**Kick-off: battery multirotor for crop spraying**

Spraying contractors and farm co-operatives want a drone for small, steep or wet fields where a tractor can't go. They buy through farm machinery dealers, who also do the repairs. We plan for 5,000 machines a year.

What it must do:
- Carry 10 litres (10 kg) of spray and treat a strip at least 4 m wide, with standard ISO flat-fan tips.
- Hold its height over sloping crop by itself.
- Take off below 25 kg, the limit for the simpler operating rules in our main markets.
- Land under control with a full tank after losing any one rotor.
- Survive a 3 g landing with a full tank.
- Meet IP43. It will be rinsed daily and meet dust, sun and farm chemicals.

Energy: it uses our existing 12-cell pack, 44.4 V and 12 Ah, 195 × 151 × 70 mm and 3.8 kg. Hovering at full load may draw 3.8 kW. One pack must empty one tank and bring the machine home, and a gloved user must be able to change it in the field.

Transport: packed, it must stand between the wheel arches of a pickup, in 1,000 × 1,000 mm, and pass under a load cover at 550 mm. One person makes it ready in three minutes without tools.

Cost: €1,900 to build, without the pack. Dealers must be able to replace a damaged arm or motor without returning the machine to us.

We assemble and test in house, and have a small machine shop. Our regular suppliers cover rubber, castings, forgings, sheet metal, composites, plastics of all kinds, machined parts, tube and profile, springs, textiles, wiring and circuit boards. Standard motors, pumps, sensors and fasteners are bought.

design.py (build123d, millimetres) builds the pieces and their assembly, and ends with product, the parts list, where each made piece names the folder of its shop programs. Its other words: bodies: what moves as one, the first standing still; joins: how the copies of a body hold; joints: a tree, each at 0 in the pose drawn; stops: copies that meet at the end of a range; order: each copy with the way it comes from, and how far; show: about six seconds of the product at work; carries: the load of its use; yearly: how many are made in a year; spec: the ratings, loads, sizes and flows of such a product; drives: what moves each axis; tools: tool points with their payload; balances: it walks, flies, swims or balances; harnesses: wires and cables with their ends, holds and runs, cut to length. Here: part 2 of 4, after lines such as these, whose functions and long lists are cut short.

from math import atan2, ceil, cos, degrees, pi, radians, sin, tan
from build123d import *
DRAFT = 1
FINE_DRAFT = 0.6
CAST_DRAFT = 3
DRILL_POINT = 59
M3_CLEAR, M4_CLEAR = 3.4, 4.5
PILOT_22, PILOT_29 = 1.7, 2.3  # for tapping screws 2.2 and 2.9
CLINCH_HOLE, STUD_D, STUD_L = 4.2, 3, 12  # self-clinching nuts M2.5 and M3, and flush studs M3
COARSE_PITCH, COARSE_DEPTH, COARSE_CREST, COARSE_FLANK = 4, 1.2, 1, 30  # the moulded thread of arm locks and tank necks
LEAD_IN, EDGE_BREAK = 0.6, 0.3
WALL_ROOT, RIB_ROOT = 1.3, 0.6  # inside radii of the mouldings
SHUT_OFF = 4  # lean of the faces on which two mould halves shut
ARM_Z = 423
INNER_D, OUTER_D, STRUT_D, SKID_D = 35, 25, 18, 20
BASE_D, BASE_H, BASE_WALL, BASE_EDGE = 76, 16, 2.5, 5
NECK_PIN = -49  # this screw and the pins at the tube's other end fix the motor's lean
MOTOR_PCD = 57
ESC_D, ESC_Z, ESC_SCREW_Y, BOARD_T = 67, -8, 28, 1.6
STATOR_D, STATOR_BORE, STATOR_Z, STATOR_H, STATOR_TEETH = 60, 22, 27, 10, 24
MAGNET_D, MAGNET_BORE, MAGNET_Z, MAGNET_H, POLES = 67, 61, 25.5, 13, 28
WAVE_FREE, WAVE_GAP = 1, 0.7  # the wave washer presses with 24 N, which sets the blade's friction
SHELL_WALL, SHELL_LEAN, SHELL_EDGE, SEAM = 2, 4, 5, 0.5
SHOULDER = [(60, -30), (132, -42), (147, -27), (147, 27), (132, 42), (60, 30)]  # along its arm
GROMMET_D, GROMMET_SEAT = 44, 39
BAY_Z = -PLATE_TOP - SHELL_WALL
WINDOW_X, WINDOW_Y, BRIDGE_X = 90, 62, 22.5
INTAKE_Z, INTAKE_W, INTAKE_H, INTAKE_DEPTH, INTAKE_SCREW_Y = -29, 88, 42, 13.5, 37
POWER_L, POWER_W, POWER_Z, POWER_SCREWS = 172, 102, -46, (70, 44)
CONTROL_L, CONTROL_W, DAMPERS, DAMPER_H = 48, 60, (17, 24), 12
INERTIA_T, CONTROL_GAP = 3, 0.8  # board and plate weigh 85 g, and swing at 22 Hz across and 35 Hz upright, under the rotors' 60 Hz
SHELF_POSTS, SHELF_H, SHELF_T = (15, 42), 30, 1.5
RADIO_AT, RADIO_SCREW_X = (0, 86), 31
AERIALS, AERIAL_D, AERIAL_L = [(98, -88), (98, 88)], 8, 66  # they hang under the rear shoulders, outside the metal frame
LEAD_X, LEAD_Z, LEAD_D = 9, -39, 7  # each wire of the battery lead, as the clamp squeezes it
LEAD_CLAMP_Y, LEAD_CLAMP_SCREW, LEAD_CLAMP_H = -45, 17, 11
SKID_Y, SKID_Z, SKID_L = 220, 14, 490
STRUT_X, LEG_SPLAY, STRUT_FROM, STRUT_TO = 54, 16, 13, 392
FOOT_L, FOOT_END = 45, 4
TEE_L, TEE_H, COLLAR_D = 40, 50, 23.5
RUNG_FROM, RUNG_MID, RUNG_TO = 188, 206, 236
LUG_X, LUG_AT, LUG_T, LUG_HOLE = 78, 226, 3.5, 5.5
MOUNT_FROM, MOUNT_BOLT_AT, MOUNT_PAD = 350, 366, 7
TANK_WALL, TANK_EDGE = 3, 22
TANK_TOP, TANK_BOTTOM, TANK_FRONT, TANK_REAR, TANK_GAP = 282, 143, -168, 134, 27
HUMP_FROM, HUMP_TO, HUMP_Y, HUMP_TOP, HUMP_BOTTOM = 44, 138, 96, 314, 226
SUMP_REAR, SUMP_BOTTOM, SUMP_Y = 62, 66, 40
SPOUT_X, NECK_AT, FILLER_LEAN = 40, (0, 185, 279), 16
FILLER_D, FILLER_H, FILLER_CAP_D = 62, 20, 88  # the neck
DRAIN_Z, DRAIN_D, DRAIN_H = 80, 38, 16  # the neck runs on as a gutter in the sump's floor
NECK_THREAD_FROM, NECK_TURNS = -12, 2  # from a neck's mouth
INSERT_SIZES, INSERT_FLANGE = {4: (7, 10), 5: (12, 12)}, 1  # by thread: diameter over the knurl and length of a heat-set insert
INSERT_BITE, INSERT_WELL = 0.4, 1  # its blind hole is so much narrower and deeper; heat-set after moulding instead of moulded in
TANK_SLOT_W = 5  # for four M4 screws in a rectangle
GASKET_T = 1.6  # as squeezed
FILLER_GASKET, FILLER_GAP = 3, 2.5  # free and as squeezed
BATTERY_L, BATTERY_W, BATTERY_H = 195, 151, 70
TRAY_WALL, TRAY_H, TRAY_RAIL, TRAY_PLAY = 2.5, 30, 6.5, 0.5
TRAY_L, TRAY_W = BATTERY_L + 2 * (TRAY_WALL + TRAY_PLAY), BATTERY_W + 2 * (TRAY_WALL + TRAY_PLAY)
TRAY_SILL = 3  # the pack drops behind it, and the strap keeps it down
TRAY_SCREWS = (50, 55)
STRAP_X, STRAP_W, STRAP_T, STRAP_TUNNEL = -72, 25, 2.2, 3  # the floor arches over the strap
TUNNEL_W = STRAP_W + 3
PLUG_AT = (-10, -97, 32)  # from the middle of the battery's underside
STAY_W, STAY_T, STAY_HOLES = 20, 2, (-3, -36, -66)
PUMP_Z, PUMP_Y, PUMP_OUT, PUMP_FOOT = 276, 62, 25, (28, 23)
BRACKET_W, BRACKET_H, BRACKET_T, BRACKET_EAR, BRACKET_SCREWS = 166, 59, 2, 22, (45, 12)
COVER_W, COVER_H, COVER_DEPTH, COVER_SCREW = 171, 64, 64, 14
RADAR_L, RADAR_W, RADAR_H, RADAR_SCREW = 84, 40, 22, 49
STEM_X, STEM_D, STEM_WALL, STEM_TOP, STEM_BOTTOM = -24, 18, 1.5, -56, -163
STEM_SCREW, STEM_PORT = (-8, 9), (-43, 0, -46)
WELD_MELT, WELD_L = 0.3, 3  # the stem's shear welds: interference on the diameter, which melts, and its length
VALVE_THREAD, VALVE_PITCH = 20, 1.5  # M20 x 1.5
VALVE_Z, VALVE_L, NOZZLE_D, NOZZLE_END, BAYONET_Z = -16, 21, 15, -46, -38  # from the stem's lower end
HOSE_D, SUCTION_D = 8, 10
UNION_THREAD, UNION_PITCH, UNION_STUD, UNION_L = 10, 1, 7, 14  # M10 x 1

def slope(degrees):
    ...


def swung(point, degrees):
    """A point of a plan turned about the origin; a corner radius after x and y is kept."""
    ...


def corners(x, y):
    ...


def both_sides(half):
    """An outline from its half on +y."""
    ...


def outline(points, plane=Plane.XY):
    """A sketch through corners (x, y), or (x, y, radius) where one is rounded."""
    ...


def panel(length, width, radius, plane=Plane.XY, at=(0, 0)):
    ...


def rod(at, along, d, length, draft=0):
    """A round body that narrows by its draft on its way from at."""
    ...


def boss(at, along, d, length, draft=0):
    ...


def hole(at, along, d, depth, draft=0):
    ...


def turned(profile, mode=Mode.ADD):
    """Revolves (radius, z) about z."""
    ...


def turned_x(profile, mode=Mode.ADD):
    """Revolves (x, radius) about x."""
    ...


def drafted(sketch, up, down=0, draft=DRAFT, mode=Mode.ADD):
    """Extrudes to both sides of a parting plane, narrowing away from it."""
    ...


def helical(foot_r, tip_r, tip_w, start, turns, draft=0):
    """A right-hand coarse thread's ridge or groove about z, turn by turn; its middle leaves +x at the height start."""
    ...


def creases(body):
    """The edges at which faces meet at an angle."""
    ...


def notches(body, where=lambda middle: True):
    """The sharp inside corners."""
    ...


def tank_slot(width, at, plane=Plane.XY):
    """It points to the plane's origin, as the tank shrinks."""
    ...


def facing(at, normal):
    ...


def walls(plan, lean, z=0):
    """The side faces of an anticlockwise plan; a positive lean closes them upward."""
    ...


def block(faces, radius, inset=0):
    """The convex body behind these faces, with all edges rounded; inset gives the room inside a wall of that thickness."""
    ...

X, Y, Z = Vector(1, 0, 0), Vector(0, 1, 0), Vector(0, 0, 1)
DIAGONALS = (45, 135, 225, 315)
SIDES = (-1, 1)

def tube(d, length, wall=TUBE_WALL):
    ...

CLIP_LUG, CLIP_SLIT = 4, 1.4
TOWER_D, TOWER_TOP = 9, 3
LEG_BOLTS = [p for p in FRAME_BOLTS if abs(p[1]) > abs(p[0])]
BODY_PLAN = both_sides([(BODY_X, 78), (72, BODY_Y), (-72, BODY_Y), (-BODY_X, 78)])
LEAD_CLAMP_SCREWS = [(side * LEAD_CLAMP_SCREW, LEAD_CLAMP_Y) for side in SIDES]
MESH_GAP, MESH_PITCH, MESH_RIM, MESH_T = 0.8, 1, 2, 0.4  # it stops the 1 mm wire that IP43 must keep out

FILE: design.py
def rim_gasket(angle):
    """The strip on the rim between two arms, drawn at its free thickness."""
    with BuildPart() as part:
        with BuildSketch():
            add(outline(BODY_PLAN))
            for a in DIAGONALS:
                add(outline([swung((*p, SHELL_EDGE - 1), a) for p in SHOULDER]))
            offset(amount=-3.6, mode=Mode.SUBTRACT)
            keep = GROMMET_D / 2 / sin(radians(45))
            add(outline([swung(p, angle) for p in [(keep, 0), (keep + 150, -150), (keep + 150, 150)]]), mode=Mode.INTERSECT)
        extrude(amount=3 * SEAM)
    return part.part


def make_end_gasket():
    return rim_gasket(0)


def make_side_gasket():
    return rim_gasket(90)


def make_arm_grommet():
    """Drawn free: tube and shells squeeze its wall by a fifth."""
    r, seat = INNER_D / 2 - 0.25, GROMMET_SEAT / 2 + 0.25
    with BuildPart() as part:
        turned([(r, -5.5), (seat + 1, -5.5), (seat + 1, -3.8), (seat, -3.8), (seat, 0), (GROMMET_D / 2, 0), (GROMMET_D / 2, 3, 1.5), (r, 3)])
    return part.part


def make_filter_cover():
    """Lies on the nose; z points forward."""
    with BuildPart() as part:
        drafted(panel(INTAKE_W, INTAKE_H, 6), INTAKE_DEPTH, 0, 3)
        fillet(part.edges().group_by(Axis.Z)[-1], 3)
        drafted(panel(INTAKE_W - 2 * SHELL_WALL, INTAKE_H - 2 * SHELL_WALL, 4), INTAKE_DEPTH - SHELL_WALL, 0, 3, Mode.SUBTRACT)
        fillet(notches(part.part), SHELL_WALL / 2)
        for side in SIDES:
            boss((side * INTAKE_SCREW_Y, 0, 0), Z, 7.4, INTAKE_DEPTH - 1, -DRAFT)
            drafted(panel(4, 4.6, 0, Plane.XY.offset(INTAKE_DEPTH - 1.8), (side * (INTAKE_SCREW_Y + 3.8), 0)), 0, INTAKE_DEPTH - 1.8)
            hole((side * INTAKE_SCREW_Y, 0, SHELL_WALL), Z, 4.6, INTAKE_DEPTH, -DRAFT)
            hole((side * INTAKE_SCREW_Y, 0, 0), Z, 2.4, SHELL_WALL)
        with BuildSketch(Plane.XY.offset(INTAKE_DEPTH)):
            with GridLocations(31, 6, 2, 5):
                SlotOverall(28, 3.4)
        extrude(amount=-SHELL_WALL, mode=Mode.SUBTRACT)
    return part.part


FILTER_W, FILTER_H, FILTER_T = 67, 38, 12  # a little larger than its room


def make_air_filter():
    with BuildPart() as part:
        extrude(panel(FILTER_W, FILTER_H, 3), FILTER_T)
    return part.part


def make_inertia_plate():
    with BuildPart() as part:
        extrude(panel(CONTROL_L, CONTROL_W + 2, 4), INERTIA_T)
        for at in corners(*DAMPERS):
            hole(at, Z, M3_CLEAR, INERTIA_T)
    return part.part


def make_receiver_shelf():
    with BuildPart() as part:
        extrude(panel(2 * SHELF_POSTS[0] + 12, 2 * SHELF_POSTS[1] + 12, 5), SHELF_T)
        for at in corners(*SHELF_POSTS):
            hole(at, Z, M3_CLEAR, SHELF_T)
    return part.part


# ---------------------------------------------------------------- boards

ESC_NOTCH, ESC_WIRE_HOLE = TOWER_D + 3, 2.2
ESC_INPUTS = [(-26, 5.4 * (k - 1.5)) for k in range(4)]  # holes for wires
ESC_OUTPUTS = [(7.8 * k, 12) for k in (-1, 0, 1)]
ESC_CANS = [(0, 19.6), (-9.7, 20.4), (9.7, 20.4)]
BRIDGE_Y, BRIDGE_TOP, BRIDGE_PITCH, BRIDGE_PAIR = 5, BOARD_T + 1.1, 12.5, 3.1  # the row of transistors, in three pairs
BRIDGE_X = [BRIDGE_PITCH * k for k in (-1, 0, 1)]
ESC_BODIES = {  # the controller's larger parts: length, width and height, and their places (x, y, angle)
    "high side": ((6, 5.3, 1.1), [(x - BRIDGE_PAIR, BRIDGE_Y, 270) for x in BRIDGE_X]),
    "low side": ((6, 5.3, 1.1), [(x + BRIDGE_PAIR, BRIDGE_Y, 90) for x in BRIDGE_X]),
    "driver": ((4, 5, 1.8), [(x, -7.5, 90) for x in BRIDGE_X]),
    "boot diode": ((1.9, 1.5, 1.3), [(x - 5.6, -9, 270) for x in BRIDGE_X]),
    "processor": ((7.2, 7.2, 1.7), [(0, -18.5, 90)]),
    "bypass": ((3.3, 2.6, 2), [(-21.3, 4, 90)]),
    "regulator": ((1.7, 3, 1.3), [(22.5, -10, 0), (-21.3, -6, 0)]),
    "filter": ((2.1, 1.4, 1.3), [(25.8, -11, 270), (26.4, -2.6, 0)]),
    "catch diode": ((2.9, 1.9, 1.7), [(26, -6.5, 90)]),
    "coil": ((4.2, 4.2, 3.6), [(22, -3.8, 90)]),
    "shunt": ((6.4, 3.3, 1.3), [(21.4, 3.8, 90)]),
    "amplifier": ((1.7, 3, 1.3), [(26.2, 4.4, 90)]),
}
SINK_L, SINK_FROM, SINK_TO, SINK_FOOT, SINK_H, SINK_FINS, SINK_PAD = 36, -10, 8.5, 7, 11, 5, 0.5
POTTING_OVER, POTTING_SKIN = 4.4, 0.8
LEAD_PADS, LEAD_PAD_HOLE, TERMINAL_H, LUG_GAP = [(side * LEAD_X, -6) for side in SIDES], 5.4, 3, 1.5  # terminals M5, and the thickness of their lugs
# what each connector carries, from pin 1 onward
ESC_PINS = ("PWM", "RETURN", "GND", "+BATT")
PHASES = ("U", "V", "W")
THROTTLE_PINS = ("GND", *[f"M{k}" for k in range(1, 9)], "GND")
SERVICE_PINS = ("+5V", "GND", "CANH", "CANL", "PUMP1", "PUMP2", "FLOW", "VSENSE")
RADIO_PINS, RECEIVER_PINS = ("+5V", "TX", "RX", "GND"), ("+5V", "CANH", "CANL", "GND")
RADAR_PINS, METER_PINS = ("+12V_AUX", "CANH", "CANL", "GND"), ("+12V_AUX", "FLOW", None, "GND")
THROTTLE_Y, SERVICE_Y = 9, -10


def make_speed_controller():
    with BuildPart() as part:
        with BuildSketch():
            Circle(ESC_D / 2)
            with PolarLocations(MOTOR_PCD / 2 + 5, 4, 45):
                SlotCenterToCenter(10, ESC_NOTCH, mode=Mode.SUBTRACT)
        extrude(amount=BOARD_T)
        for side in SIDES:
            hole((0, side * ESC_SCREW_Y), Z, 2.4, BOARD_T)
        for at in (*ESC_INPUTS, *ESC_OUTPUTS):
            hole(at, Z, ESC_WIRE_HOLE, BOARD_T)
    return part.part


def make_heat_sink():
    """z = 0 is the foot on the transistors' pad; the fins stand along the air that comes out of the tube."""
    fin, floor = 1.3, 2.6
    with BuildPart() as part:
        with BuildSketch(Plane.YZ):
            Polygon((SINK_TO, 0), (SINK_TO, floor), (SINK_FROM, floor), (SINK_FROM, 1), (SINK_TO - SINK_FOOT, 1), (SINK_TO - SINK_FOOT, 0), align=None)
            with Locations(((SINK_FROM + SINK_TO) / 2, floor)), GridLocations((SINK_TO - SINK_FROM - fin) / (SINK_FINS - 1), 0, SINK_FINS, 1):
                Rectangle(fin, SINK_H - floor, align=(Align.CENTER, Align.MIN))
        extrude(amount=SINK_L / 2, both=True)
    return part.part


def make_sink_pad():
    with BuildPart() as part:
        extrude(panel(SINK_L, SINK_FOOT, 0, Plane.XY.offset(BRIDGE_TOP), (0, BRIDGE_Y)), SINK_PAD)
    return part.part


def make_potting():
    """In the board's frame. Cast round the board once all wires are soldered on, it seals every joint and holds the heat sink's foot."""
    top = BOARD_T + POTTING_OVER
    with BuildPart() as part:
        with BuildSketch(Plane.XY.offset(-POTTING_SKIN)):
            Circle(ESC_D / 2 + POTTING_SKIN)
            with PolarLocations(MOTOR_PCD / 2 + 5, 4, 45):
                SlotCenterToCenter(10, ESC_NOTCH - 2 * POTTING_SKIN, mode=Mode.SUBTRACT)
            with GridLocations(0, 2 * ESC_SCREW_Y + 10, 1, 2):  # the screws' lands, which have no copper, drain outward
                SlotCenterToCenter(10, 5.8, rotation=90, mode=Mode.SUBTRACT)
        extrude(amount=top + POTTING_SKIN)
        add([make_speed_controller(), make_sink_pad(), Pos(0, 0, BRIDGE_TOP + SINK_PAD) * make_heat_sink()], mode=Mode.SUBTRACT)
        for side in SIDES:
            hole((STEM_SCREW[0], side * STEM_SCREW[1], -0.3), -Z, 7, 1)
        for at in (*ESC_INPUTS, *ESC_OUTPUTS):  # it closes on the wires and on all parts; only the room of the larger ones is drawn
            hole((*at, 0), Z, 4.4, top)
        for at in ESC_CANS:
            extrude(panel(8.6, 8.6, 0, Plane.XY.offset(BOARD_T), at), top, mode=Mode.SUBTRACT)
        for size, places in ESC_BODIES.values():
            with Locations(*[Pos(x, y, BOARD_T) * Rot(0, 0, angle) for x, y, angle in places]):
                Box(*size, align=(Align.CENTER, Align.CENTER, Align.MIN), mode=Mode.SUBTRACT)
    return part.part


def board(length, width, screws, terminals=()):
    with BuildPart() as part:
        extrude(panel(length, width, 4), BOARD_T)
        for at in screws:
            hole(at, Z, 3.2, BOARD_T)
        for at in terminals:
            hole(at, Z, LEAD_PAD_HOLE, BOARD_T)
    return part.part


def make_power_board():
    return board(POWER_L, POWER_W, [*corners(*POWER_SCREWS), *LEAD_CLAMP_SCREWS], LEAD_PADS)


def make_flight_controller():
    return board(CONTROL_L, CONTROL_W, corners(*DAMPERS))


# ---------------------------------------------------------------- landing gear; z runs up the struts, y outward

LEG = Pos(0, SKID_Y, SKID_Z) * Rot(LEG_SPLAY, 0, 0)
BAY = Plane(LEG.inverse() * Pos(0, 0, ARM_Z + BAY_Z))  # the body's underside, as the leg sees it
TEE_SCREW_AT, RUNG_SCREW_AT = 34, RUNG_MID + 12


def make_strut():
    with BuildPart() as part:
        tube(STRUT_D, STRUT_TO - STRUT_FROM)
        hole((MOUNT_BOLT_AT - STRUT_FROM, STRUT_D, 0), -Y, 3.2, 2 * STRUT_D)
        for at in (TEE_SCREW_AT, RUNG_SCREW_AT):
            hole((at - STRUT_FROM, 0, 0), Y, PILOT_29, STRUT_D)
    return part.part


SKID_TUBE_L = SKID_L - 2 * FOOT_END


def make_skid():
    with BuildPart() as part:
        tube(SKID_D, SKID_TUBE_L)
    return part.part


def make_foot():
    with BuildPart() as part:
        turned([(0, 0), (SKID_Z, 0, 4), (SKID_Z, FOOT_L, 2), (SKID_D / 2 + 0.4, FOOT_L), (SKID_D / 2 - 0.4, FOOT_L - 1.5), (SKID_D / 2 - 0.4, FOOT_END), (0, FOOT_END)])
    return part.part


def make_skid_tee(drilled=True):
    half, r = TEE_L / 2, SKID_D / 2
    with BuildPart() as part:
        turned_x([(-half, 0), (-half, r + 2), (-half + 4, r + 2.8), (half - 4, r + 2.8), (half, r + 2), (half, 0)])
        turned([(0, 0), (COLLAR_D / 2, 0), (COLLAR_D / 2, TEE_H - 4), (COLLAR_D / 2 - 0.8, TEE_H), (0, TEE_H)])
        fillet(notches(part.part), WALL_ROOT)
        for way in (X, -X):
            hole((0, 0, 0), way, SKID_D + 0.06, half, -FINE_DRAFT)
        hole((0, 0, STRUT_FROM), Z, STRUT_D + 0.06, TEE_H, -FINE_DRAFT)
        if drilled:
            hole((0, 0, TEE_SCREW_AT), Y, 3.1, COLLAR_D)
    return part.part


LUG_FACE = Plane((0, INSERT_FLANGE + LUG_T - TANK_GAP, LUG_AT), x_dir=X, z_dir=-Y)


def make_rung(drilled=True):
    """Ties two struts together and carries the tank on two lugs, whose slots lie across the load."""
    up, down = RUNG_TO - RUNG_MID, RUNG_MID - RUNG_FROM
    parting = Plane.XY.offset(RUNG_MID)
    with BuildPart() as part:
        drafted(panel(2 * STRUT_X, 14, 0, parting), 0, down - 2)
        for side in SIDES:
            drafted(panel(39, 9, 2, parting, (side * 21, 0)), 0, down - 4.5, DRAFT, Mode.SUBTRACT)
            boss((side * STRUT_X, 0, RUNG_MID), -Z, COLLAR_D + 0.36, down, 0.8)
        fillet(notches(part.part), WALL_ROOT)
        for side in SIDES:
            face = lambda x, out: (side * x, -TANK_GAP + INSERT_FLANGE - x * slope(DRAFT) + out)
            lean = (LUG_AT - RUNG_MID) * slope(FINE_DRAFT)
            lug = [(side * (STRUT_X + 3), -8), (*face(STRUT_X + 3, -lean), 5), face(LUG_X + 8, -lean), face(LUG_X + 8, LUG_T + lean), (*face(STRUT_X + 7, LUG_T + lean), 1.5), (side * (STRUT_X + 7), -8)]
            with BuildPart() as collar:
                boss((side * STRUT_X, 0, RUNG_MID), Z, COLLAR_D + 0.36, up, 0.8)
                drafted(outline(lug, parting), up, 0, FINE_DRAFT)
                fillet(notches(collar.part), WALL_ROOT)
            for way, length in ((Z, up), (-Z, down)):
                hole((side * STRUT_X, 0, RUNG_MID), way, STRUT_D + 0.06, length, -0.8)
            extrude(tank_slot(LUG_HOLE, (side * LUG_X, 0), LUG_FACE), 2 * LUG_T, taper=-FINE_DRAFT, mode=Mode.SUBTRACT)
            if drilled:
                hole((side * STRUT_X, 0, RUNG_SCREW_AT), Y, 3.1, COLLAR_D)
    return part.part


HOSE_EYE_AT, HOSE_EYE_Y, HOSE_EYE_H = 330, 15.5, 13


def make_hose_eye(drilled=True):
    half = HOSE_EYE_H / 2
    with BuildPart() as part:
        drafted(panel(3, 12, 1, at=(0, HOSE_EYE_Y + 0.5)), half, half)
        for way in (Z, -Z):
            boss((0, 0, 0), way, STRUT_D + 4, half, DRAFT)
        for way in (Z, -Z):
            hole((0, 0, 0), way, STRUT_D + 0.06, half, -FINE_DRAFT)
        if drilled:
            hole((-6, HOSE_EYE_Y, 0), X, HOSE_D + 0.2, 12)
    return part.part


MOUNT_BOLTS = [p for p in LEG_BOLTS if p[1] > 0]


def under_bay(sketch_at, depth):
    """A pad under the body whose sides run along the struts, with draft; sketch_at(inset) gives its plan."""
    drop = depth / cos(radians(LEG_SPLAY))
    loft([BAY * sketch_at(0).face(), Pos(0, 0, -drop) * (BAY * sketch_at(drop * slope(CAST_DRAFT + 1)).face())], ruled=True)


def make_leg_mount(machined=True):
    top = STRUT_TO + 16
    with BuildPart() as part:
        for side in SIDES:
            boss((side * STRUT_X, 0, MOUNT_FROM), Z, COLLAR_D - 1, top - MOUNT_FROM, -DRAFT)
        drafted(panel(2 * STRUT_X, 4, 0, Plane.XY.offset(top)), 0, top - MOUNT_FROM - 10)
        split(bisect_by=BAY, keep=Keep.BOTTOM)
        flange = lambda i: outline([(-58 + i, 77 + i, 5), (58 - i, 77 + i, 5), (81, 101 + 2 * i, 3), (81, 115 - i, 3), (-81, 115 - i, 3), (-81, 101 + 2 * i, 3)])
        under_bay(flange, 2.5)
        for x, y in MOUNT_BOLTS:  # each bolt's pad runs on as a rib into its socket
            dx, dy = (0, 14) if abs(x) < STRUT_X else (-8 if x > 0 else 8, 0)
            under_bay(lambda i: panel(9 + abs(dx) - 2 * i, 9 + dy - 2 * i, 3.5 - i, at=(x + dx / 2, y + dy / 2)), MOUNT_PAD)
        for side in SIDES:
            hole((side * STRUT_X, 0, MOUNT_FROM), Z, STRUT_D - 0.4, STRUT_TO - MOUNT_FROM + 3, 1.5)
        if machined:
            for side in SIDES:
                hole((side * STRUT_X, 0, MOUNT_FROM), Z, STRUT_D + 0.1, STRUT_TO - MOUNT_FROM)
                hole((side * STRUT_X, 0, STRUT_TO), Z, STRUT_D + 0.1, 2, DRILL_POINT)
                hole((side * STRUT_X, 0, MOUNT_FROM), Z, STRUT_D + 2 * LEAD_IN, 1, 45)
                hole((side * STRUT_X, COLLAR_D, MOUNT_BOLT_AT), -Y, 3.2, 2 * COLLAR_D)
            for at in MOUNT_BOLTS:
                hole(BAY.from_local_coords(at), -BAY.z_dir, 4, MOUNT_PAD + 1)
    return part.part


# ---------------------------------------------------------------- tank; its mould parts at x = 0

def drawn_both_ways(at, normal):
    """A face along the tank's pull, as two faces with draft: the front one, then the rear one."""
    return [facing(at, Vector(normal).normalized() + X * side * slope(DRAFT)) for side in SIDES]


def mirrored(faces):
    return [*faces, *[facing((f.origin.X, -f.origin.Y, f.origin.Z), (f.z_dir.X, -f.z_dir.Y, f.z_dir.Z)) for f in faces]]


def seat_on(face, near, x_dir):
    """The place on a face that is nearest to a point."""
    near, x_dir = Vector(near), Vector(x_dir)
    return Plane(near - face.z_dir * (near - face.origin).dot(face.z_dir), x_dir=x_dir - face.z_dir * x_dir.dot(face.z_dir), z_dir=face.z_dir).location


TANK_ROOF = [facing((0, 0, TANK_TOP), (-slope(DRAFT), 0, 1)), facing((0, 0, TANK_TOP), Z)]
HUMP_FRONT, HUMP_EDGE = facing((HUMP_FROM, 0, TANK_TOP), (-1, 0, 0.3)), 12
TANK_FLOOR = drawn_both_ways((0, 0, TANK_BOTTOM), -Z)
TANK_FLANKS = mirrored(drawn_both_ways((LEG * Pos(0, -TANK_GAP, LUG_AT)).position, Plane(LEG).y_dir))
TANK_BILGES = mirrored(drawn_both_ways((0, 114, TANK_BOTTOM), (0, 1, -0.7)))
TANK_CHIN, TANK_TAIL = facing((-146, 0, 168), (-1, 0, -0.9)), facing((113, 0, 167), (1, 0, -0.9))
TRAY_SEAT = seat_on(TANK_ROOF[0], (TANK_FRONT - INSERT_FLANGE + TRAY_L / 2, 0, TANK_TOP), X)
STAY_SEAT = TRAY_SEAT * Pos(INSERT_FLANGE - TRAY_L / 2, 0, INSERT_FLANGE) * Rot(0, -90 - DRAFT, 0)
PUMP_SEAT = Plane((HUMP_TO, 0, PUMP_Z), x_dir=Y, z_dir=X).location
FILLER = Pos(NECK_AT) * Rot(-FILLER_LEAN, 0, 0)
DRAIN = Plane((SUMP_REAR, 0, DRAIN_Z), x_dir=Y, z_dir=X).location
RADAR_SEATS = [seat_on(TANK_CHIN, TANK_CHIN.origin, Y), seat_on(TANK_TAIL, TANK_TAIL.origin, -Y), seat_on(TANK_FLOOR[0], (-56, 84, TANK_BOTTOM), X)]
LUG_POINT = (LEG * Pos(0, -TANK_GAP, LUG_AT)).position
LUG_SEATS = [seat_on(face, (x * LUG_X, y * LUG_POINT.Y, LUG_POINT.Z), X) for face, (x, y) in zip(TANK_FLANKS, [(-1, 1), (1, 1), (-1, -1), (1, -1)])]
# the legs take inserts M5; these are the M4 ones, by what they hold, with the thickness under the screw
INSERTS = {
    "tray": ([TRAY_SEAT * Pos(p) for p in corners(*TRAY_SCREWS)], TRAY_WALL),
    "stay": ([STAY_SEAT * Pos(x, 0) for x in STAY_HOLES[1:]], STAY_T),
    "pumps": ([PUMP_SEAT * Pos(p) for p in corners(*BRACKET_SCREWS)], BRACKET_T),
    "radars": ([seat * Pos(side * RADAR_SCREW, 0) for seat in RADAR_SEATS for side in SIDES], 3),
}
INSERT_SEATS = [seat for seats, _ in INSERTS.values() for seat in seats]
POCKETS = [(seat, d - INSERT_BITE, length + INSERT_WELL) for seats, (d, length) in zip((INSERT_SEATS, LUG_SEATS), INSERT_SIZES.values()) for seat in seats]
NECKS = [(FILLER * Pos(0, 0, FILLER_H), FILLER_D), (DRAIN * Pos(0, 0, DRAIN_H), DRAIN_D)]  # their mouths
NECK_WALL, NECK_BORE_L = 2.75, 24  # as bored
THREAD_START = Rot(0, 0, 20)


def gutter(inset):
    neck, mouth = DRAIN_D / 2 - inset, SUMP_REAR + DRAIN_H - inset
    with BuildPart() as part:
        turned_x([(-20, 0), (-20, neck - 9), (0, neck + SUMP_REAR * slope(FINE_DRAFT)), (SUMP_REAR + 1, neck), (mouth, neck), (mouth, 0)])
    return part.part


def tank_form(inset=0):
    belly = [*TANK_ROOF, *TANK_FLOOR, *TANK_FLANKS, *TANK_BILGES, TANK_CHIN, TANK_TAIL, Plane(STAY_SEAT), facing((TANK_REAR, 0, 0), X)]
    hump = [facing((HUMP_TO, 0, 0), X), HUMP_FRONT, facing((HUMP_FROM, 0, HUMP_TOP), (slope(DRAFT), 0, 1)),
            facing((HUMP_TO, 0, HUMP_BOTTOM), (0.3, 0, -1)), *mirrored([facing((HUMP_FROM, HUMP_Y, PUMP_Z), (slope(DRAFT), 1, 0.1))])]
    sump = [*drawn_both_ways((0, 0, SUMP_BOTTOM), -Z), *mirrored(drawn_both_ways((0, SUMP_Y, SUMP_BOTTOM), (0, 1, -0.25))),
            facing((SUMP_REAR, 0, 0), X), facing((-28, 0, SUMP_BOTTOM), (-1, 0, -0.85)), facing((0, 0, TANK_BOTTOM + 20), Z)]
    spout = [facing((SPOUT_X, 0, 0), X), facing((-SPOUT_X, 0, 0), -X), *drawn_both_ways(NECK_AT, Plane(FILLER).z_dir), *drawn_both_ways((0, 0, TANK_TOP + 9), Z),
             *drawn_both_ways((FILLER * Pos(0, 44)).position, Plane(FILLER).y_dir), *drawn_both_ways((0, 182, 219), (0, 0.8, -1)),
             *drawn_both_ways((LEG * Pos(0, 0, RUNG_MID + 7)).position, -Plane(LEG).z_dir), *drawn_both_ways((0, 96.5, TANK_TOP), (0, -1, 1))]
    with BuildPart() as part:
        for faces, radius in ((belly, TANK_EDGE), (sump, 11), (spout, 7)):
            add(block(faces, radius, inset))
        add(block(hump, HUMP_EDGE, inset))
        if inset:
            fillet(creases(part.part), 2.2)
        add(FILLER * rod((0, 0, -8), Z, FILLER_D - 2 * inset, FILLER_H + 8 - inset))
        add(Pos(0, 0, DRAIN_Z) * Rot(90, 0, 0) * gutter(inset))
    return part.part


def tank_outside():
    """With the threads of both necks, and the blind holes for the inserts."""
    with BuildPart() as part:
        add(tank_form())
        for mouth, d in NECKS:
            for turn in helical(d / 2 - 0.3, d / 2 + COARSE_DEPTH, COARSE_CREST, NECK_THREAD_FROM, NECK_TURNS):
                add(mouth * THREAD_START * turn)
        add([seat * rod((0, 0, -depth), Z, d, depth + 1) for seat, d, depth in POCKETS], mode=Mode.SUBTRACT)
    return part.part


def insert_boss(d, depth):
    with BuildPart() as part:
        turned([(0, 0), (d / 2 + TANK_WALL, 0), (d / 2 + TANK_WALL, -depth - TANK_WALL, TANK_WALL + 0.7), (0, -depth - TANK_WALL)])
    return part.part


def make_tank():
    """The wall closes over every insert: only the two mouths are opened."""
    with BuildPart() as part:
        add(tank_outside())
        with BuildPart(mode=Mode.SUBTRACT) as room:
            add(tank_form(TANK_WALL))
            add(FILLER * rod((0, 0, -TANK_WALL - 1), Z, FILLER_D - 0.6, 4, 45))  # the wall flows round the roots of the necks
            add(DRAIN * rod((0, 1.2, -TANK_WALL - 0.2), Z, DRAIN_D - 4, 3, 45))
            add([seat * insert_boss(d, depth) for seat, d, depth in POCKETS], mode=Mode.SUBTRACT)
        for mouth, d in NECKS:
            add(mouth * rod((0, 0, 0), -Z, d - 2 * NECK_WALL, NECK_BORE_L), mode=Mode.SUBTRACT)
    return part.part


CAP_WALL, CAP_DEPTH, CAP_FLUTES = 2.5, 18, 16
CAP_PLAY = {FILLER_D: 0.2, DRAIN_D: 0.05}  # by neck: the wider it is, the more its shrinkage scatters
CAP_RIDGE = {FILLER_D: 0.85, DRAIN_D: 0.75}
CAP_DRAFT = {FILLER_D: FINE_DRAFT, DRAIN_D: 0.8}
VENT_STEM, VENT_SEAT = 2.5, 1.5


def cap_bore(neck_d):
    return neck_d / 2 + COARSE_DEPTH + CAP_PLAY[neck_d]


def cap_thread(neck_d, mouth):
    """It bears under the neck's thread, whose mouth is at this height; it is low enough to strip off its core."""
    bore = cap_bore(neck_d)
    under = COARSE_CREST + (CAP_RIDGE[neck_d] - CAP_PLAY[neck_d]) * slope(COARSE_FLANK) + 0.05
    for turn in helical(bore + 0.6, bore - CAP_RIDGE[neck_d], COARSE_CREST, mouth + NECK_THREAD_FROM - under, NECK_TURNS, 5):
        add(THREAD_START * turn)


def make_filler_cap():
    """z = 0 is the face on the gasket. An inner skirt carries the thread, an outer one the grip."""
    r, bore = FILLER_CAP_D / 2 - 1.5, cap_bore(FILLER_D)
    with BuildPart() as part:
        turned([(0, CAP_WALL + VENT_SEAT), (10, CAP_WALL + VENT_SEAT), (12.5, CAP_WALL), (r - 7, CAP_WALL), (r - 5.5, CAP_WALL + 0.6), (r - 0.5, CAP_WALL + 0.6, 3), (r, -CAP_DEPTH), (0, -CAP_DEPTH)])
        with PolarLocations(r - 1.2, CAP_FLUTES):
            boss((0, 0, -CAP_DEPTH), Z, 5.4, CAP_DEPTH - 1, 2)
        turned([(bore + CAP_WALL, -CAP_DEPTH), (bore + CAP_WALL + 0.3, 0), (r - CAP_WALL - 0.4, 0, 1), (r - CAP_WALL, -CAP_DEPTH)], Mode.SUBTRACT)
        turned([(0, -CAP_DEPTH), (bore + CAP_DEPTH * slope(CAP_DRAFT[FILLER_D]), -CAP_DEPTH), (bore, 0), (11, 0), (8.5, VENT_SEAT), (0, VENT_SEAT)], Mode.SUBTRACT)
        cap_thread(FILLER_D, -FILLER_GAP)
        hole((0, 0, 0), Z, VENT_STEM, 2 * CAP_WALL)
        for side in SIDES:  # air comes in here, past the vent valve
            hole((side * 3.2, 0, 0), Z, 1.5, 2 * CAP_WALL)
    return part.part


PORT_THREAD, PORT_PITCH, PORT_STUD = 14, 1.5, 9  # M14 x 1.5
SPIGOT_D, SPIGOT_L, SPIGOT_FLANGE = 22, 19, 3
PORT_RING, PORT_RING_SEAT = 1.5, (18, 1.15)  # the cord of an O-ring 14 x 1.5, and the diameter and depth of its seat
NUT_DEPTH, NUT_WALL = 19.8, 3


def make_outlet_spigot(threaded=True):
    """z = 0 is the face on the strainer's rim. It carries the flow meter, and stands still while the outlet cap turns."""
    r, flange = SPIGOT_D / 2, DRAIN_D / 2
    with BuildPart() as part:
        turned([(0, 0), (flange, 0), (flange - 0.1, SPIGOT_FLANGE), (r, SPIGOT_FLANGE, SPIGOT_FLANGE / 2), (r - 0.2, SPIGOT_L), (0, SPIGOT_L)])
        hole((0, 0, 0), Z, PORT_THREAD + 0.7, SPIGOT_L - PORT_STUD - 2, DRAFT)
        hole((0, 0, 0), Z, PORT_THREAD if threaded else PORT_THREAD - 1.5, SPIGOT_L, 0 if threaded else FINE_DRAFT)
        hole((0, 0, SPIGOT_L), -Z, *PORT_RING_SEAT)
    return part.part


def make_outlet_cap():
    """A union nut; z = 0 is the face on the spigot's flange."""
    bore = cap_bore(DRAIN_D)
    with BuildPart() as part:
        turned([(0, NUT_WALL), (bore + NUT_WALL - 0.3, NUT_WALL, 2), (bore + NUT_WALL, -NUT_DEPTH), (0, -NUT_DEPTH)])
        with PolarLocations(bore + NUT_WALL - 0.7, 8):
            boss((0, 0, -NUT_DEPTH), Z, 4.4, NUT_DEPTH, 2)
        hole((0, 0, 0), -Z, 2 * bore, NUT_DEPTH, -CAP_DRAFT[DRAIN_D])
        cap_thread(DRAIN_D, -SPIGOT_FLANGE - GASKET_T)
        hole((0, 0, 0), Z, SPIGOT_D + 0.6, NUT_WALL, DRAFT)
        hole((0, 0, 0), Z, SPIGOT_D + SPIGOT_FLANGE, NUT_WALL / 2, 45)  # clears the round at the spigot's root
    return part.part


def tray_mouth():
    """The room over the low front; its sides lean outward, and lead the pack in between the walls."""
    side, corner = BATTERY_W / 2 + 0.3, 9 - TRAY_L / 2
    with BuildPart() as part:
        plan = both_sides([(-TRAY_L, side), (corner, side), (corner + 24, side - 7)])
        drafted(outline(plan, Plane.XY.offset(TRAY_RAIL + TRAY_SILL)), TRAY_H, 0, -SHUT_OFF)
    return part.part

def make_battery_tray(drilled=True):
    with BuildPart() as part:
        rim = TRAY_H * slope(DRAFT) * 2
        drafted(panel(TRAY_L + rim, TRAY_W + rim, 9, Plane.XY.offset(TRAY_H)), 0, TRAY_H)
        extrude(panel(TRAY_L + rim + 5, TRAY_W + rim + 5, 11.5, Plane.XY.offset(TRAY_H)), -TRAY_WALL)
        drafted(panel(TRAY_L + rim - 2 * TRAY_WALL, TRAY_W + rim - 2 * TRAY_WALL, 6.5, Plane.XY.offset(TRAY_H)), 0, TRAY_H - TRAY_WALL, DRAFT, Mode.SUBTRACT)
        drafted(panel(TUNNEL_W + 2 * TRAY_WALL, TRAY_W - TRAY_WALL, 0, Plane.XY.offset(TRAY_WALL), (STRAP_X, 0)), STRAP_TUNNEL, 0, CAST_DRAFT)
        fillet(notches(part.part), WALL_ROOT)
        # the pack slides in over the low front; its outrigger runs above the left wall
        add(tray_mouth(), mode=Mode.SUBTRACT)
        for y in (-66, -42, 0, 42, 66):  # rails lift the battery over the screw heads
            drafted(panel(BATTERY_L - 12, 2, 0, Plane.XY.offset(TRAY_WALL), (0, y)), TRAY_RAIL - TRAY_WALL)
        with BuildPart(mode=Mode.SUBTRACT) as tunnel:
            drafted(panel(TUNNEL_W, 2 * TRAY_W, 0, at=(STRAP_X, 0)), STRAP_TUNNEL, 0, CAST_DRAFT)
            fillet(tunnel.edges().group_by(Axis.Z)[-1].filter_by(Axis.Y), WALL_ROOT)
        fillet(notches(part.part, lambda p: p.Z < TRAY_RAIL), RIB_ROOT)
        with BuildSketch():
            with Locations((22, 0)), GridLocations(22, 42, 6, 2):
                SlotOverall(32, 13, rotation=90)
        extrude(amount=TRAY_WALL, mode=Mode.SUBTRACT)
        for at in corners(*TRAY_SCREWS):
            extrude(tank_slot(TANK_SLOT_W, at), TRAY_WALL, mode=Mode.SUBTRACT)
        # the tab that the stay is screwed to
        drafted(panel(4.2, 14, 0, Plane.XY.offset(TRAY_WALL), (2.05 - TRAY_L / 2, 0)), 0, TRAY_WALL + 7)
        if drilled:
            hole((-TRAY_L / 2 - 2, 0, STAY_HOLES[0] - 0.03), (1, 0, slope(DRAFT)), PILOT_22, 8)
    return part.part


def make_tray_stay():
    with BuildPart() as part:
        extrude(panel(STAY_HOLES[0] - STAY_HOLES[-1] + 14, STAY_W, 4, at=((STAY_HOLES[0] + STAY_HOLES[-1]) / 2, 0)), STAY_T)
        hole((STAY_HOLES[0], 0), Z, 2.6, STAY_T)
        for x in STAY_HOLES[1:]:
            extrude(tank_slot(M4_CLEAR, (x, 0)), STAY_T, mode=Mode.SUBTRACT)
    return part.part


# ---------------------------------------------------------------- spray gear

PUMP_STUDS = corners(*PUMP_FOOT)


def make_pump_bracket():
    """x runs across the machine, y up, z aft."""
    half, t = BRACKET_W / 2, BRACKET_T
    with BuildPart() as part:
        section = [(-half, BRACKET_EAR), (-half, 0, 2 * t), (half, 0, 2 * t), (half, BRACKET_EAR), (half - t, BRACKET_EAR), (half - t, t, t), (t - half, t, t), (t - half, BRACKET_EAR)]
        extrude(outline(section, Plane.XZ), BRACKET_H / 2, both=True)
        extrude(outline(both_sides([(-half, 12), (12 - half, 12), (24 - half, BRACKET_H / 2), (half - 24, BRACKET_H / 2), (half - 12, 12), (half, 12)])), BRACKET_EAR, mode=Mode.INTERSECT)
        for at in corners(*BRACKET_SCREWS):
            extrude(tank_slot(TANK_SLOT_W, at), t, mode=Mode.SUBTRACT)
        for at in PUMP_STUDS:
            hole(at, Z, STUD_D, t)
        hole((-half, 0, COVER_SCREW), X, CLINCH_HOLE, BRACKET_W)
    return part.part


def cover_form(inset=0):
    sides = walls(corners(COVER_W / 2, COVER_H / 2), DRAFT)
    bevels = [facing((side * (COVER_W / 2 - 14), 0, COVER_DEPTH), (side, 0, 1)) for side in SIDES]
    return block([*sides, *bevels, facing((0, COVER_H / 2 - 9, COVER_DEPTH), (0, 1, 0.6)), facing((0, 0, COVER_DEPTH), Z), facing((0, 0, -12), -Z)], 7, inset)


PUMP_LEAD_Y = 16
COVER_RIBS = (-44, -32, 32, 44)
# notches: across the machine, up or down, width
COVER_NOTCHES = [(side * y, up, w) for side in SIDES for y, up, w in ((PUMP_Y, 1, 17), (PUMP_Y, -1, 17), (PUMP_LEAD_Y, 1, 9))]


def cover_notches():
    reach = BRACKET_T + PUMP_OUT
    return [([(x - w / 2 - 2, -1), (x + w / 2 + 2, -1), (x + w / 2, reach + w / 2, w / 2 - 1), (x - w / 2, reach + w / 2, w / 2 - 1)], up) for x, up, w in COVER_NOTCHES]


def make_pump_cover(drilled=True):
    with BuildPart() as part:
        add(cover_form())
        for x in COVER_RIBS:
            extrude(outline([(COVER_H / 2 - 1, 0), (COVER_H / 2 + 2, 0), (COVER_H / 2 - 1, 28)], Plane.YZ.offset(x)), 0.7, both=True)
        add(cover_form(SHELL_WALL), mode=Mode.SUBTRACT)
        split(bisect_by=Plane.XY, keep=Keep.TOP)
        for notch, up in cover_notches():
            extrude(outline(notch, Plane.XZ), COVER_H, dir=Y * up, mode=Mode.SUBTRACT)
        if drilled:
            hole((-COVER_W, 0, COVER_SCREW), X, M3_CLEAR, 2 * COVER_W)
    return part.part


STEM_FLANGE, STEM_HEAD_D, STEM_SOCKET, STEM_PORT_D = 3.2, 22, 14, 15
STEM_TAIL = STEM_FLANGE - (STEM_X - NECK_PIN - 2) * slope(FINE_DRAFT)
STEM_SCREWS = [*[(STEM_SCREW[0], side * STEM_SCREW[1], -BASE_H - STEM_FLANGE) for side in SIDES], (NECK_PIN, 0, -BASE_H - STEM_TAIL)]


def make_stem_head(drilled=True):
    """Hangs under a motor base, in that base's frame; the hose feeds the stem through it."""
    mouth = STEM_TOP - STEM_SOCKET
    with BuildPart() as part:
        flange = both_sides([(NECK_PIN - 5.5, 10.5, 7), (STEM_SCREW[0] + 5, STEM_SCREW[1] + 5.5, 4)])
        drafted(outline(flange, Plane.XY.offset(-BASE_H)), 0, STEM_FLANGE)
        split(bisect_by=facing((STEM_X, 0, -BASE_H - STEM_FLANGE), (slope(FINE_DRAFT), 0, 1)), keep=Keep.TOP)
        boss((STEM_X, 0, mouth), Z, STEM_HEAD_D, -BASE_H - mouth - 1, -FINE_DRAFT)
        boss(STEM_PORT, X, STEM_PORT_D, STEM_X - STEM_PORT[0], -FINE_DRAFT)
        hole((STEM_X, 0, STEM_TOP - WELD_L), -Z, STEM_D + 0.06, STEM_SOCKET, -FINE_DRAFT)
        hole((STEM_X, 0, STEM_TOP), -Z, STEM_D - WELD_MELT, WELD_L, -FINE_DRAFT)
        hole((STEM_X, 0, STEM_TOP), Z, STEM_D - 2 * STEM_WALL + 0.4, -BASE_H - STEM_TOP - 3, FINE_DRAFT)
        hole(STEM_PORT, X, UNION_THREAD if drilled else UNION_THREAD - 1.2, STEM_X - STEM_PORT[0], 0 if drilled else FINE_DRAFT)
        for x, y, _ in STEM_SCREWS[:2]:
            hole((x, y, -BASE_H), -Z, 3.1, STEM_FLANGE, -DRAFT)
        if drilled:
            hole((NECK_PIN, 0, -BASE_H), -Z, 3.1, STEM_FLANGE)
    return part.part


def make_stem():
    with BuildPart() as part:
        tube(STEM_D, STEM_TOP - STEM_BOTTOM, STEM_WALL)
    return part.part


NOZZLE_SPIGOT = 12


def make_nozzle_body():
    """z = 0 is the stem's end. Liquid runs down to the ring chamber, over the valve's seat and down to the tip."""
    r, spigot, melt = NOZZLE_D / 2, STEM_D / 2 - STEM_WALL - 0.05, (STEM_D + WELD_MELT) / 2 - STEM_WALL
    with BuildPart() as part:
        turned([(0, NOZZLE_SPIGOT), (spigot - 0.5, NOZZLE_SPIGOT), (spigot, NOZZLE_SPIGOT - 1), (spigot, WELD_L), (melt, WELD_L - 0.2), (melt, 0), (STEM_D / 2, -0.1), (STEM_D / 2, -2), (r, -5),
                (r, NOZZLE_END + 0.6), (r - 0.6, NOZZLE_END), (0, NOZZLE_END)])
        with BuildPart(mode=Mode.PRIVATE) as barrel:
            turned_x([(-VALVE_L, 0), (-VALVE_L, VALVE_THREAD / 2 - 0.6), (0.6 - VALVE_L, VALVE_THREAD / 2), (-6.5, VALVE_THREAD / 2), (0, 5), (0, 0)])
        add(Pos(0, 0, VALVE_Z) * barrel.part)
        for way in (Y, -Y):  # bayonet lugs
            boss((0, 0, BAYONET_Z), way, 3.9, r + 2.4, DRAFT)
        with BuildPart(mode=Mode.PRIVATE) as chamber:
            turned_x([(-VALVE_L, 0), (-VALVE_L, 7.6), (-5.6, 7.4), (-5.6, 3.7), (1.5 - VALVE_L, 3.5), (1.5 - VALVE_L, 2.2), (1, 2), (1, 0)])
        add(Pos(0, 0, VALVE_Z) * chamber.part, mode=Mode.SUBTRACT)
        hole((-9, 0, VALVE_Z + 5.6), X, 3.2, 8, DRAFT)
        hole((0, 0, NOZZLE_SPIGOT), -Z, 10, NOZZLE_SPIGOT - VALVE_Z - 3.8, 2)
        hole((0, 0, NOZZLE_END), Z, 8.6, VALVE_Z - NOZZLE_END + 2.3, FINE_DRAFT)
    return part.part


# ---------------------------------------------------------------- bought parts

def hex_socket(across, z, depth):
    with BuildSketch(Plane.XY.offset(z)) as socket:
        RegularPolygon(across / 2, 6, major_radius=False)
    extrude(socket.sketch, -depth, mode=Mode.SUBTRACT)


def hexagon(across, z, height):
    with BuildSketch(Plane.XY.offset(z)) as flats:
        RegularPolygon(across / 2, 6, major_radius=False)
    extrude(flats.sketch, height)


def make_cap_screw(d, length):  # ISO 4762
    head, key = {2.5: (4.5, 2), 3: (5.5, 2.5), 4: (7, 3)}[d]
    with BuildPart() as part:
        turned([(0, -length), (d / 2 - 0.3, -length), (d / 2, 0.3 - length), (d / 2, 0), (head / 2, 0), (head / 2, d - 0.3), (head / 2 - 0.3, d), (0, d)])
        hex_socket(key, d, d / 2)
    return part.part


def make_button_screw(d, length):  # ISO 7380
    head, high, key = 1.9 * d, 0.55 * d, {3: 2, 4: 2.5, 5: 3}[d]
    with BuildPart() as part:
        turned([(0, -length), (d / 2 - 0.35, -length), (d / 2, 0.35 - length), (d / 2, 0), (head / 2, 0), (head / 2, 0.15 * high), (0.39 * head, 0.68 * high), (0.22 * head, high), (0, high)])
        hex_socket(key, high, 0.6 * high)
    return part.part


def make_tapping_screw(d, length):
    head, high = 1.9 * d, 0.83 * d
    with BuildPart() as part:
        turned([(0, -length), (0.1 * d, -length), (d / 2, 0.8 * d - length), (d / 2, 0), (head / 2, 0), (head / 2, 0.58 * high), (0.33 * head, high), (0, high)])
        hex_socket(0.7 * d, high, high / 2)
    return part.part


def make_nut(d):  # ISO 10511
    across, flats, high = {3: (5.5, 2.4, 4), 4: (7, 3.2, 5), 5: (8, 4.7, 6.2)}[d]
    with BuildPart() as part:
        hexagon(across, 0, flats)
        boss((0, 0, flats), Z, across - 0.4, high - flats, 15)
        hole((0, 0, 0), Z, d, 2 * d)
    return part.part


def make_clinch_nut(d):
    with BuildPart() as part:
        turned([(d / 2, -0.9), (CLINCH_HOLE / 2, -0.9), (CLINCH_HOLE / 2, 0), (3.15, 0), (3.15, 1.5), (d / 2, 1.5)])
    return part.part


def make_clinch_stud(d=STUD_D, length=STUD_L):
    r = d / 2
    with BuildPart() as part:
        turned([(0, 0), (r, 0), (r, length - 0.35), (r - 0.35, length), (0, length)])
    return part.part


def make_dowel(d, length):  # ISO 2338
    with BuildPart() as part:
        boss((0, 0, 0), Z, d, length)
        chamfer(part.edges().filter_by(GeomType.CIRCLE), 0.3)
    return part.part


def make_e_clip(groove_d, outside, thickness):  # DIN 6799
    with BuildPart() as part:
        boss((0, 0, 0), Z, outside, thickness)
        hole((0, 0, 0), Z, groove_d, thickness)
        extrude(outline(both_sides([(0, 0.4 * groove_d), (0.3 * groove_d, 0.4 * groove_d), (outside, 0.7 * groove_d)])), thickness, mode=Mode.SUBTRACT)
    return part.part


def make_ring(bore, outside, thickness):
    with BuildPart() as part:
        boss((0, 0, 0), Z, outside, thickness)
        hole((0, 0, 0), Z, bore, thickness)
    return part.part


def make_mesh(length, width):
    """Woven wire with a self-adhesive rim; only the wires that run across it are drawn."""
    with BuildPart() as part:
        extrude(panel(length, width, 1), MESH_T)
        with BuildSketch():
            with GridLocations(MESH_PITCH, 0, (length - 2 * MESH_RIM) // MESH_PITCH, 1):
                Rectangle(MESH_GAP, width - 2 * MESH_RIM)
        extrude(amount=MESH_T, mode=Mode.SUBTRACT)
    return part.part


def make_o_ring(bore, cord):
    with BuildPart() as part:
        Torus((bore + cord) / 2, cord / 2)
    return part.part


def make_wave_washer():
    """Drawn at its free height."""
    t, steps = 0.15, 12
    with BuildPart() as part:
        for first in (0, steps // 2):
            for k in range(first, first + steps // 2 + 1):
                rise = (WAVE_FREE - t) * sin(3 * pi * k / steps) ** 2
                with BuildSketch(Plane.XZ.rotated((0, 0, 360 * k / steps))):
                    with Locations((5.85, rise + t / 2)):
                        Rectangle(3.3, t)
            loft(ruled=True)
    return part.part


WINDING = 2


def make_stator():
    with BuildPart() as part:
        with BuildSketch():
            Circle(16)
            with PolarLocations(22, STATOR_TEETH):
                Rectangle(14, 2.4)
            with PolarLocations(STATOR_D / 2 - 0.9, STATOR_TEETH):
                Rectangle(1.5, 6)
            Circle(STATOR_BORE / 2, mode=Mode.SUBTRACT)
        extrude(amount=STATOR_H)
        with BuildSketch(Plane.XY.offset(-WINDING)):
            with PolarLocations(22.8, STATOR_TEETH):
                Rectangle(10, 4.2)
        extrude(amount=STATOR_H + 2 * WINDING)
    return part.part


def make_magnet_ring():
    with BuildPart() as part:
        with BuildSketch():
            Circle(MAGNET_D / 2)
            Circle(MAGNET_BORE / 2, mode=Mode.SUBTRACT)
            with PolarLocations(MAGNET_BORE / 2, POLES):
                Rectangle(3.4, 1.2, mode=Mode.SUBTRACT)
        extrude(amount=MAGNET_H)
    return part.part


def make_post(length, damper=False):
    """A hexagon standoff or a hollow silicone ball, with an M3 stud below and an M3 hole above."""
    with BuildPart() as part:
        if damper:
            turned([(0, 0), (3.5, 0), (3.5, 1), (7, 4.8, 2.5), (3.5, 8.6), (3.5, length), (0, length)])
            turned([(0, 1.6), (2.95, 1.6), (5.9, 4.8, 1.7), (2.95, 8), (0, 8)], Mode.SUBTRACT)
            hole((0, 0, 4.8), Y, 1, length)
        else:
            hexagon(5.5, 0, length)
        boss((0, 0, 0), -Z, 3, 6)
        hole((0, 0, length), -Z, 3, 3 if damper else 6)
    return part.part


def make_grommet(bore, seat):
    r, lip = seat / 2, seat / 2 + 1
    with BuildPart() as part:
        turned([(bore / 2, 1.5), (lip, 1.5, 1), (lip, 0), (r, 0), (r, -SHELL_WALL), (lip, -SHELL_WALL), (lip, -SHELL_WALL - 1.5, 1), (bore / 2, -SHELL_WALL - 1.5)])
    return part.part


def make_terminal_stud():
    """z = 0 is the board's top. The nut clamps the lug on the collar, metal to metal."""
    spigot = LEAD_PAD_HOLE / 2 - 0.05
    with BuildPart() as part:
        turned([(0, -3), (spigot, -3), (spigot, 0), (5.5, 0), (5.5, TERMINAL_H), (2.5, TERMINAL_H), (2.5, TERMINAL_H + 9), (2, TERMINAL_H + 9.5), (0, TERMINAL_H + 9.5)])
    return part.part


def make_lead_clamp():
    """Both halves, drawn shut on the two wires."""
    with BuildPart() as part:
        extrude(panel(2 * LEAD_CLAMP_SCREW + 8, 8, 2), LEAD_CLAMP_H)
        for side in SIDES:
            hole((side * LEAD_X, -4, LEAD_Z - POWER_Z - BOARD_T), Y, LEAD_D, 8)
            hole((side * LEAD_CLAMP_SCREW, 0), Z, 3.2, LEAD_CLAMP_H)
    return part.part


KEEL_SOCKET_OUT, KEEL_SOCKET_IN, KEEL_NUT_H = 4, 7, 3  # M8 x 0.5 in the wall


def make_keel_socket():
    """z points out of the keel; an O-ring lies under the collar."""
    with BuildPart() as part:
        turned([(0, -KEEL_SOCKET_IN), (4, -KEEL_SOCKET_IN), (4, 0), (5.5, 0), (5.5, KEEL_SOCKET_OUT), (0, KEEL_SOCKET_OUT)])
        hole((0, 0, KEEL_SOCKET_OUT), -Z, 6.5, 7)
    return part.part


def make_keel_nut():
    with BuildPart() as part:
        hexagon(10, 0, KEEL_NUT_H)
        hole((0, 0, 0), Z, 8, KEEL_NUT_H)
    return part.part


def make_aerial():
    """Its coax leaves sideways above the thread."""
    r = AERIAL_D / 2
    with BuildPart() as part:
        turned([(0, KEEL_SOCKET_IN + 3), (3, KEEL_SOCKET_IN + 3), (3, KEEL_SOCKET_IN), (4, KEEL_SOCKET_IN), (4, 0), (5.5, 0), (5.5, -6), (r, -10), (r - 0.5, -AERIAL_L, 3), (0, -AERIAL_L)])
    return part.part


COMPASS_AT, COMPASS_L, COMPASS_OUT = 105, 26, 15  # low on the right front strut, 280 mm from the battery and 370 from its lead


def make_compass():
    """Its own screw draws its slit collar onto a strut, whose axis is z."""
    with BuildPart() as part:
        boss((0, 0, 0), Z, STRUT_D + 4, COMPASS_L)
        extrude(panel(10, 16, 2, at=(-COMPASS_OUT, 0)), COMPASS_L)
        extrude(panel(10, 7, 1, at=(STRUT_D / 2 + 4, 0)), COMPASS_L)
        hole((0, 0, 0), Z, STRUT_D, COMPASS_L)
        extrude(panel(STRUT_D, CLIP_SLIT, 0, at=(STRUT_D - 2, 0)), COMPASS_L, mode=Mode.SUBTRACT)
        boss((STRUT_D / 2 + 5, -5, COMPASS_L / 2), Y, 4, 10)
    return part.part


RADIO_SIZE, RADIO_EAR, RECEIVER_SIZE = (52, 28, 14), 4.2, (40, 56, 12)
RADIO_SOCKET = Plane((0, -RADIO_SIZE[1] / 2, 10), x_dir=X, z_dir=-Y)
RECEIVER_SOCKET = Plane((RECEIVER_SIZE[0] / 2, 0, 5), x_dir=Y, z_dir=X)


def signal_socket(plane):  # takes a JST GH plug of 4 ways
    extrude(panel(6.6, 4.6, 0, plane), -3.2, mode=Mode.SUBTRACT)


def make_radio():
    with BuildPart() as part:
        extrude(panel(*RADIO_SIZE[:2], 2), RADIO_SIZE[2])
        extrude(panel(2 * RADIO_SCREW_X + 8, 10, 3), RADIO_EAR)
        for side in SIDES:
            hole((side * RADIO_SCREW_X, 0), Z, M3_CLEAR, RADIO_EAR)
        signal_socket(RADIO_SOCKET)
    return part.part


def make_receiver():
    with BuildPart() as part:
        extrude(panel(*RECEIVER_SIZE[:2], 8), RECEIVER_SIZE[2])
        chamfer(part.edges().group_by(Axis.Z)[-1], 2)
        signal_socket(RECEIVER_SOCKET)
    return part.part


def make_tank_insert(size):
    """Pressed in hot: the melt fills its knurl, which locks it against turning and pulling."""
    d, length = INSERT_SIZES[size]
    bore, pilot = d - INSERT_BITE, 1.5
    with BuildPart() as part:
        boss((0, 0, 0), Z, d + 2, INSERT_FLANGE)
        boss((0, 0, 0), -Z, bore + 0.1, length - pilot)  # the knurl is drawn at its mean diameter
        boss((0, 0, 0), -Z, bore - 0.1, length)
        hole((0, 0, INSERT_FLANGE), -Z, size, length + INSERT_FLANGE)
    return part.part


def make_battery():
    with BuildPart() as part:
        extrude(panel(BATTERY_L, BATTERY_W, 8), BATTERY_H)
        chamfer(part.edges().group_by(Axis.Z)[-1], 5)
        # carrying handle
        extrude(panel(76, 130, 16, Plane.XY.offset(28), (-BATTERY_L / 2 + 2, 0)), 12)
        extrude(panel(22, 100, 6, Plane.XY.offset(28), (-BATTERY_L / 2 - 13, 0)), 12, mode=Mode.SUBTRACT)
        # the outrigger with the XT100 socket
        extrude(panel(32, 36, 4, Plane.XY.offset(27), (PLUG_AT[0], PLUG_AT[1] + 8)), PLUG_AT[2] - 27)
        extrude(panel(32, 20, 4, Plane.XY.offset(14), PLUG_AT[:2]), PLUG_AT[2] - 14)
        extrude(panel(21, 10, 2, Plane.XY.offset(PLUG_AT[2]), PLUG_AT[:2]), -10, mode=Mode.SUBTRACT)
    return part.part


PLUG_H = 32


def make_battery_plug():
    with BuildPart() as part:
        extrude(panel(26, 15, 4), PLUG_H)
        chamfer(part.edges().group_by(Axis.Z)[-1], 2)
        extrude(panel(21.04, 10.04, 2.02), -9.5)
    return part.part


def make_battery_strap():
    side, top, t = TRAY_W / 2, TRAY_RAIL + BATTERY_H, STRAP_T
    lip = side + TRAY_H * slope(DRAFT) + 2.5
    half = [(side + STRAP_TUNNEL * slope(DRAFT), STRAP_TUNNEL), (lip, TRAY_H - TRAY_WALL), (lip, TRAY_H), (BATTERY_W / 2, top - 5), (BATTERY_W / 2 - 5, top)]
    with BuildPart() as part:
        with BuildSketch(Plane.YZ):
            inside = Polygon(*half, *[(-y, z) for y, z in reversed(half)], align=None)
            offset(amount=t)
            add(inside, mode=Mode.SUBTRACT)
        extrude(amount=STRAP_W / 2, both=True)
        extrude(panel(STRAP_W + 5, 16, 2, Plane.XY.offset(top + 0.2), (0, -55)), 2 * t)  # buckle
    return part.part


RADAR_OUTLET = (RADAR_L / 2 + 4, 11, 12)


def make_radar():
    with BuildPart() as part:
        drafted(panel(RADAR_L, RADAR_W, 6), RADAR_H, 0, 4)
        fillet(part.edges().group_by(Axis.Z)[-1], 3)
        extrude(panel(2 * RADAR_SCREW + 12, 14, 5), 3)
        boss(RADAR_OUTLET, -X, 7, 8)
        for side in SIDES:
            extrude(tank_slot(M4_CLEAR, (side * RADAR_SCREW, 0)), 3, mode=Mode.SUBTRACT)
    return part.part


PUMP_PORT = 35


def make_pump(flow):
    """The shaft lies along x, the head at the origin, the foot toward -z. The head is fitted to deliver toward +y (flow 1) or -y (flow -1)."""
    motor_end = 8 - PUMP_Y
    with BuildPart() as part:
        extrude(panel(44, 44, 8, Plane.YZ.offset(-13)), 26)
        boss((motor_end, 0, 0), X, 36, -motor_end)
        extrude(outline([(-6 * flow, -5), (8 * flow, 0), (-6 * flow, 5)], Plane.YZ.offset(13)), 0.5)  # the arrow toward the outlet
        foot = PUMP_FOOT[0] - PUMP_Y
        extrude(panel(14, 2 * PUMP_FOOT[1] + 9, 3, Plane.XY.offset(-PUMP_OUT), (foot, 0)), 3.5)
        extrude(panel(14, 20, 0, Plane.XY.offset(-PUMP_OUT), (foot, 0)), 12)
        for side in SIDES:
            boss((0, 0, 0), Y * side, 15, PUMP_PORT)
            hole((0, side * PUMP_PORT, 0), Y * -side, UNION_THREAD, 8)
            hole((foot, side * PUMP_FOOT[1], -PUMP_OUT), Z, M3_CLEAR, 4)
        hole((0, -PUMP_PORT, 0), Y, 6, 2 * PUMP_PORT)
        hole((motor_end, 0, 0), X, 4.1, 44)
    return part.part


def make_pump_shaft():
    with BuildPart() as part:
        boss((8.5 - PUMP_Y, 0, 0), X, 4, 43.45)
    return part.part


def hose_union(at, along, hose_d, length):
    """A nipple with the nut that clamps the hose on it; the hose leaves at the nut's face."""
    boss(at, along, hose_d, length)
    boss(Vector(at) + Vector(along).normalized() * (length - 9), along, hose_d + 4, 9)


def make_hose_fitting(hose_d):
    with BuildPart() as part:
        boss((0, 0, 0), -Z, UNION_THREAD, UNION_STUD)
        hexagon(13, 0, 4)
        hose_union((0, 0, 0), Z, hose_d, UNION_L)
        hole((0, 0, -UNION_STUD), Z, hose_d - 4, UNION_STUD + UNION_L)
    return part.part


TEE_UP, TEE_ARM = 12, 18


def make_hose_tee():
    with BuildPart() as part:
        boss((0, 0, -UNION_STUD), Z, UNION_THREAD, TEE_UP + 12)
        hexagon(13, 0, 4)
        for way in (X, -X):
            hose_union((0, 0, TEE_UP), way, HOSE_D, TEE_ARM)
        hole((0, 0, -UNION_STUD), Z, 5.5, TEE_UP + 9.5)
        hole((-TEE_ARM, 0, TEE_UP), X, HOSE_D - 4, 2 * TEE_ARM)
    return part.part


METER_L, METER_W = 36, 28


def make_flow_meter():
    with BuildPart() as part:
        boss((0, 0, 0), -Z, PORT_THREAD, PORT_STUD)
        boss((0, 0, 0), Z, 21, METER_L)
        boss((0, -12, METER_L / 2), Y, 30, METER_W)
        hole((0, 0, METER_L), -Z, PORT_THREAD, 9)
        hole((0, 0, -PORT_STUD), Z, 8, METER_L + PORT_STUD)
    return part.part


BRANCH_AT, BRANCH_L = 12, 20


def make_suction_branch():
    """Leads both hoses out sideways, clear of the rear radar's beam."""
    with BuildPart() as part:
        boss((0, 0, -8), Z, PORT_THREAD, BRANCH_AT + 14)
        hexagon(18, 0, 4)
        for way in (X, -X):
            hose_union((0, 0, BRANCH_AT), way, SUCTION_D, BRANCH_L)
        hole((0, 0, -8), Z, 8, BRANCH_AT + 11.5)
        hole((-BRANCH_L, 0, BRANCH_AT), X, 5.5, 2 * BRANCH_L)
    return part.part
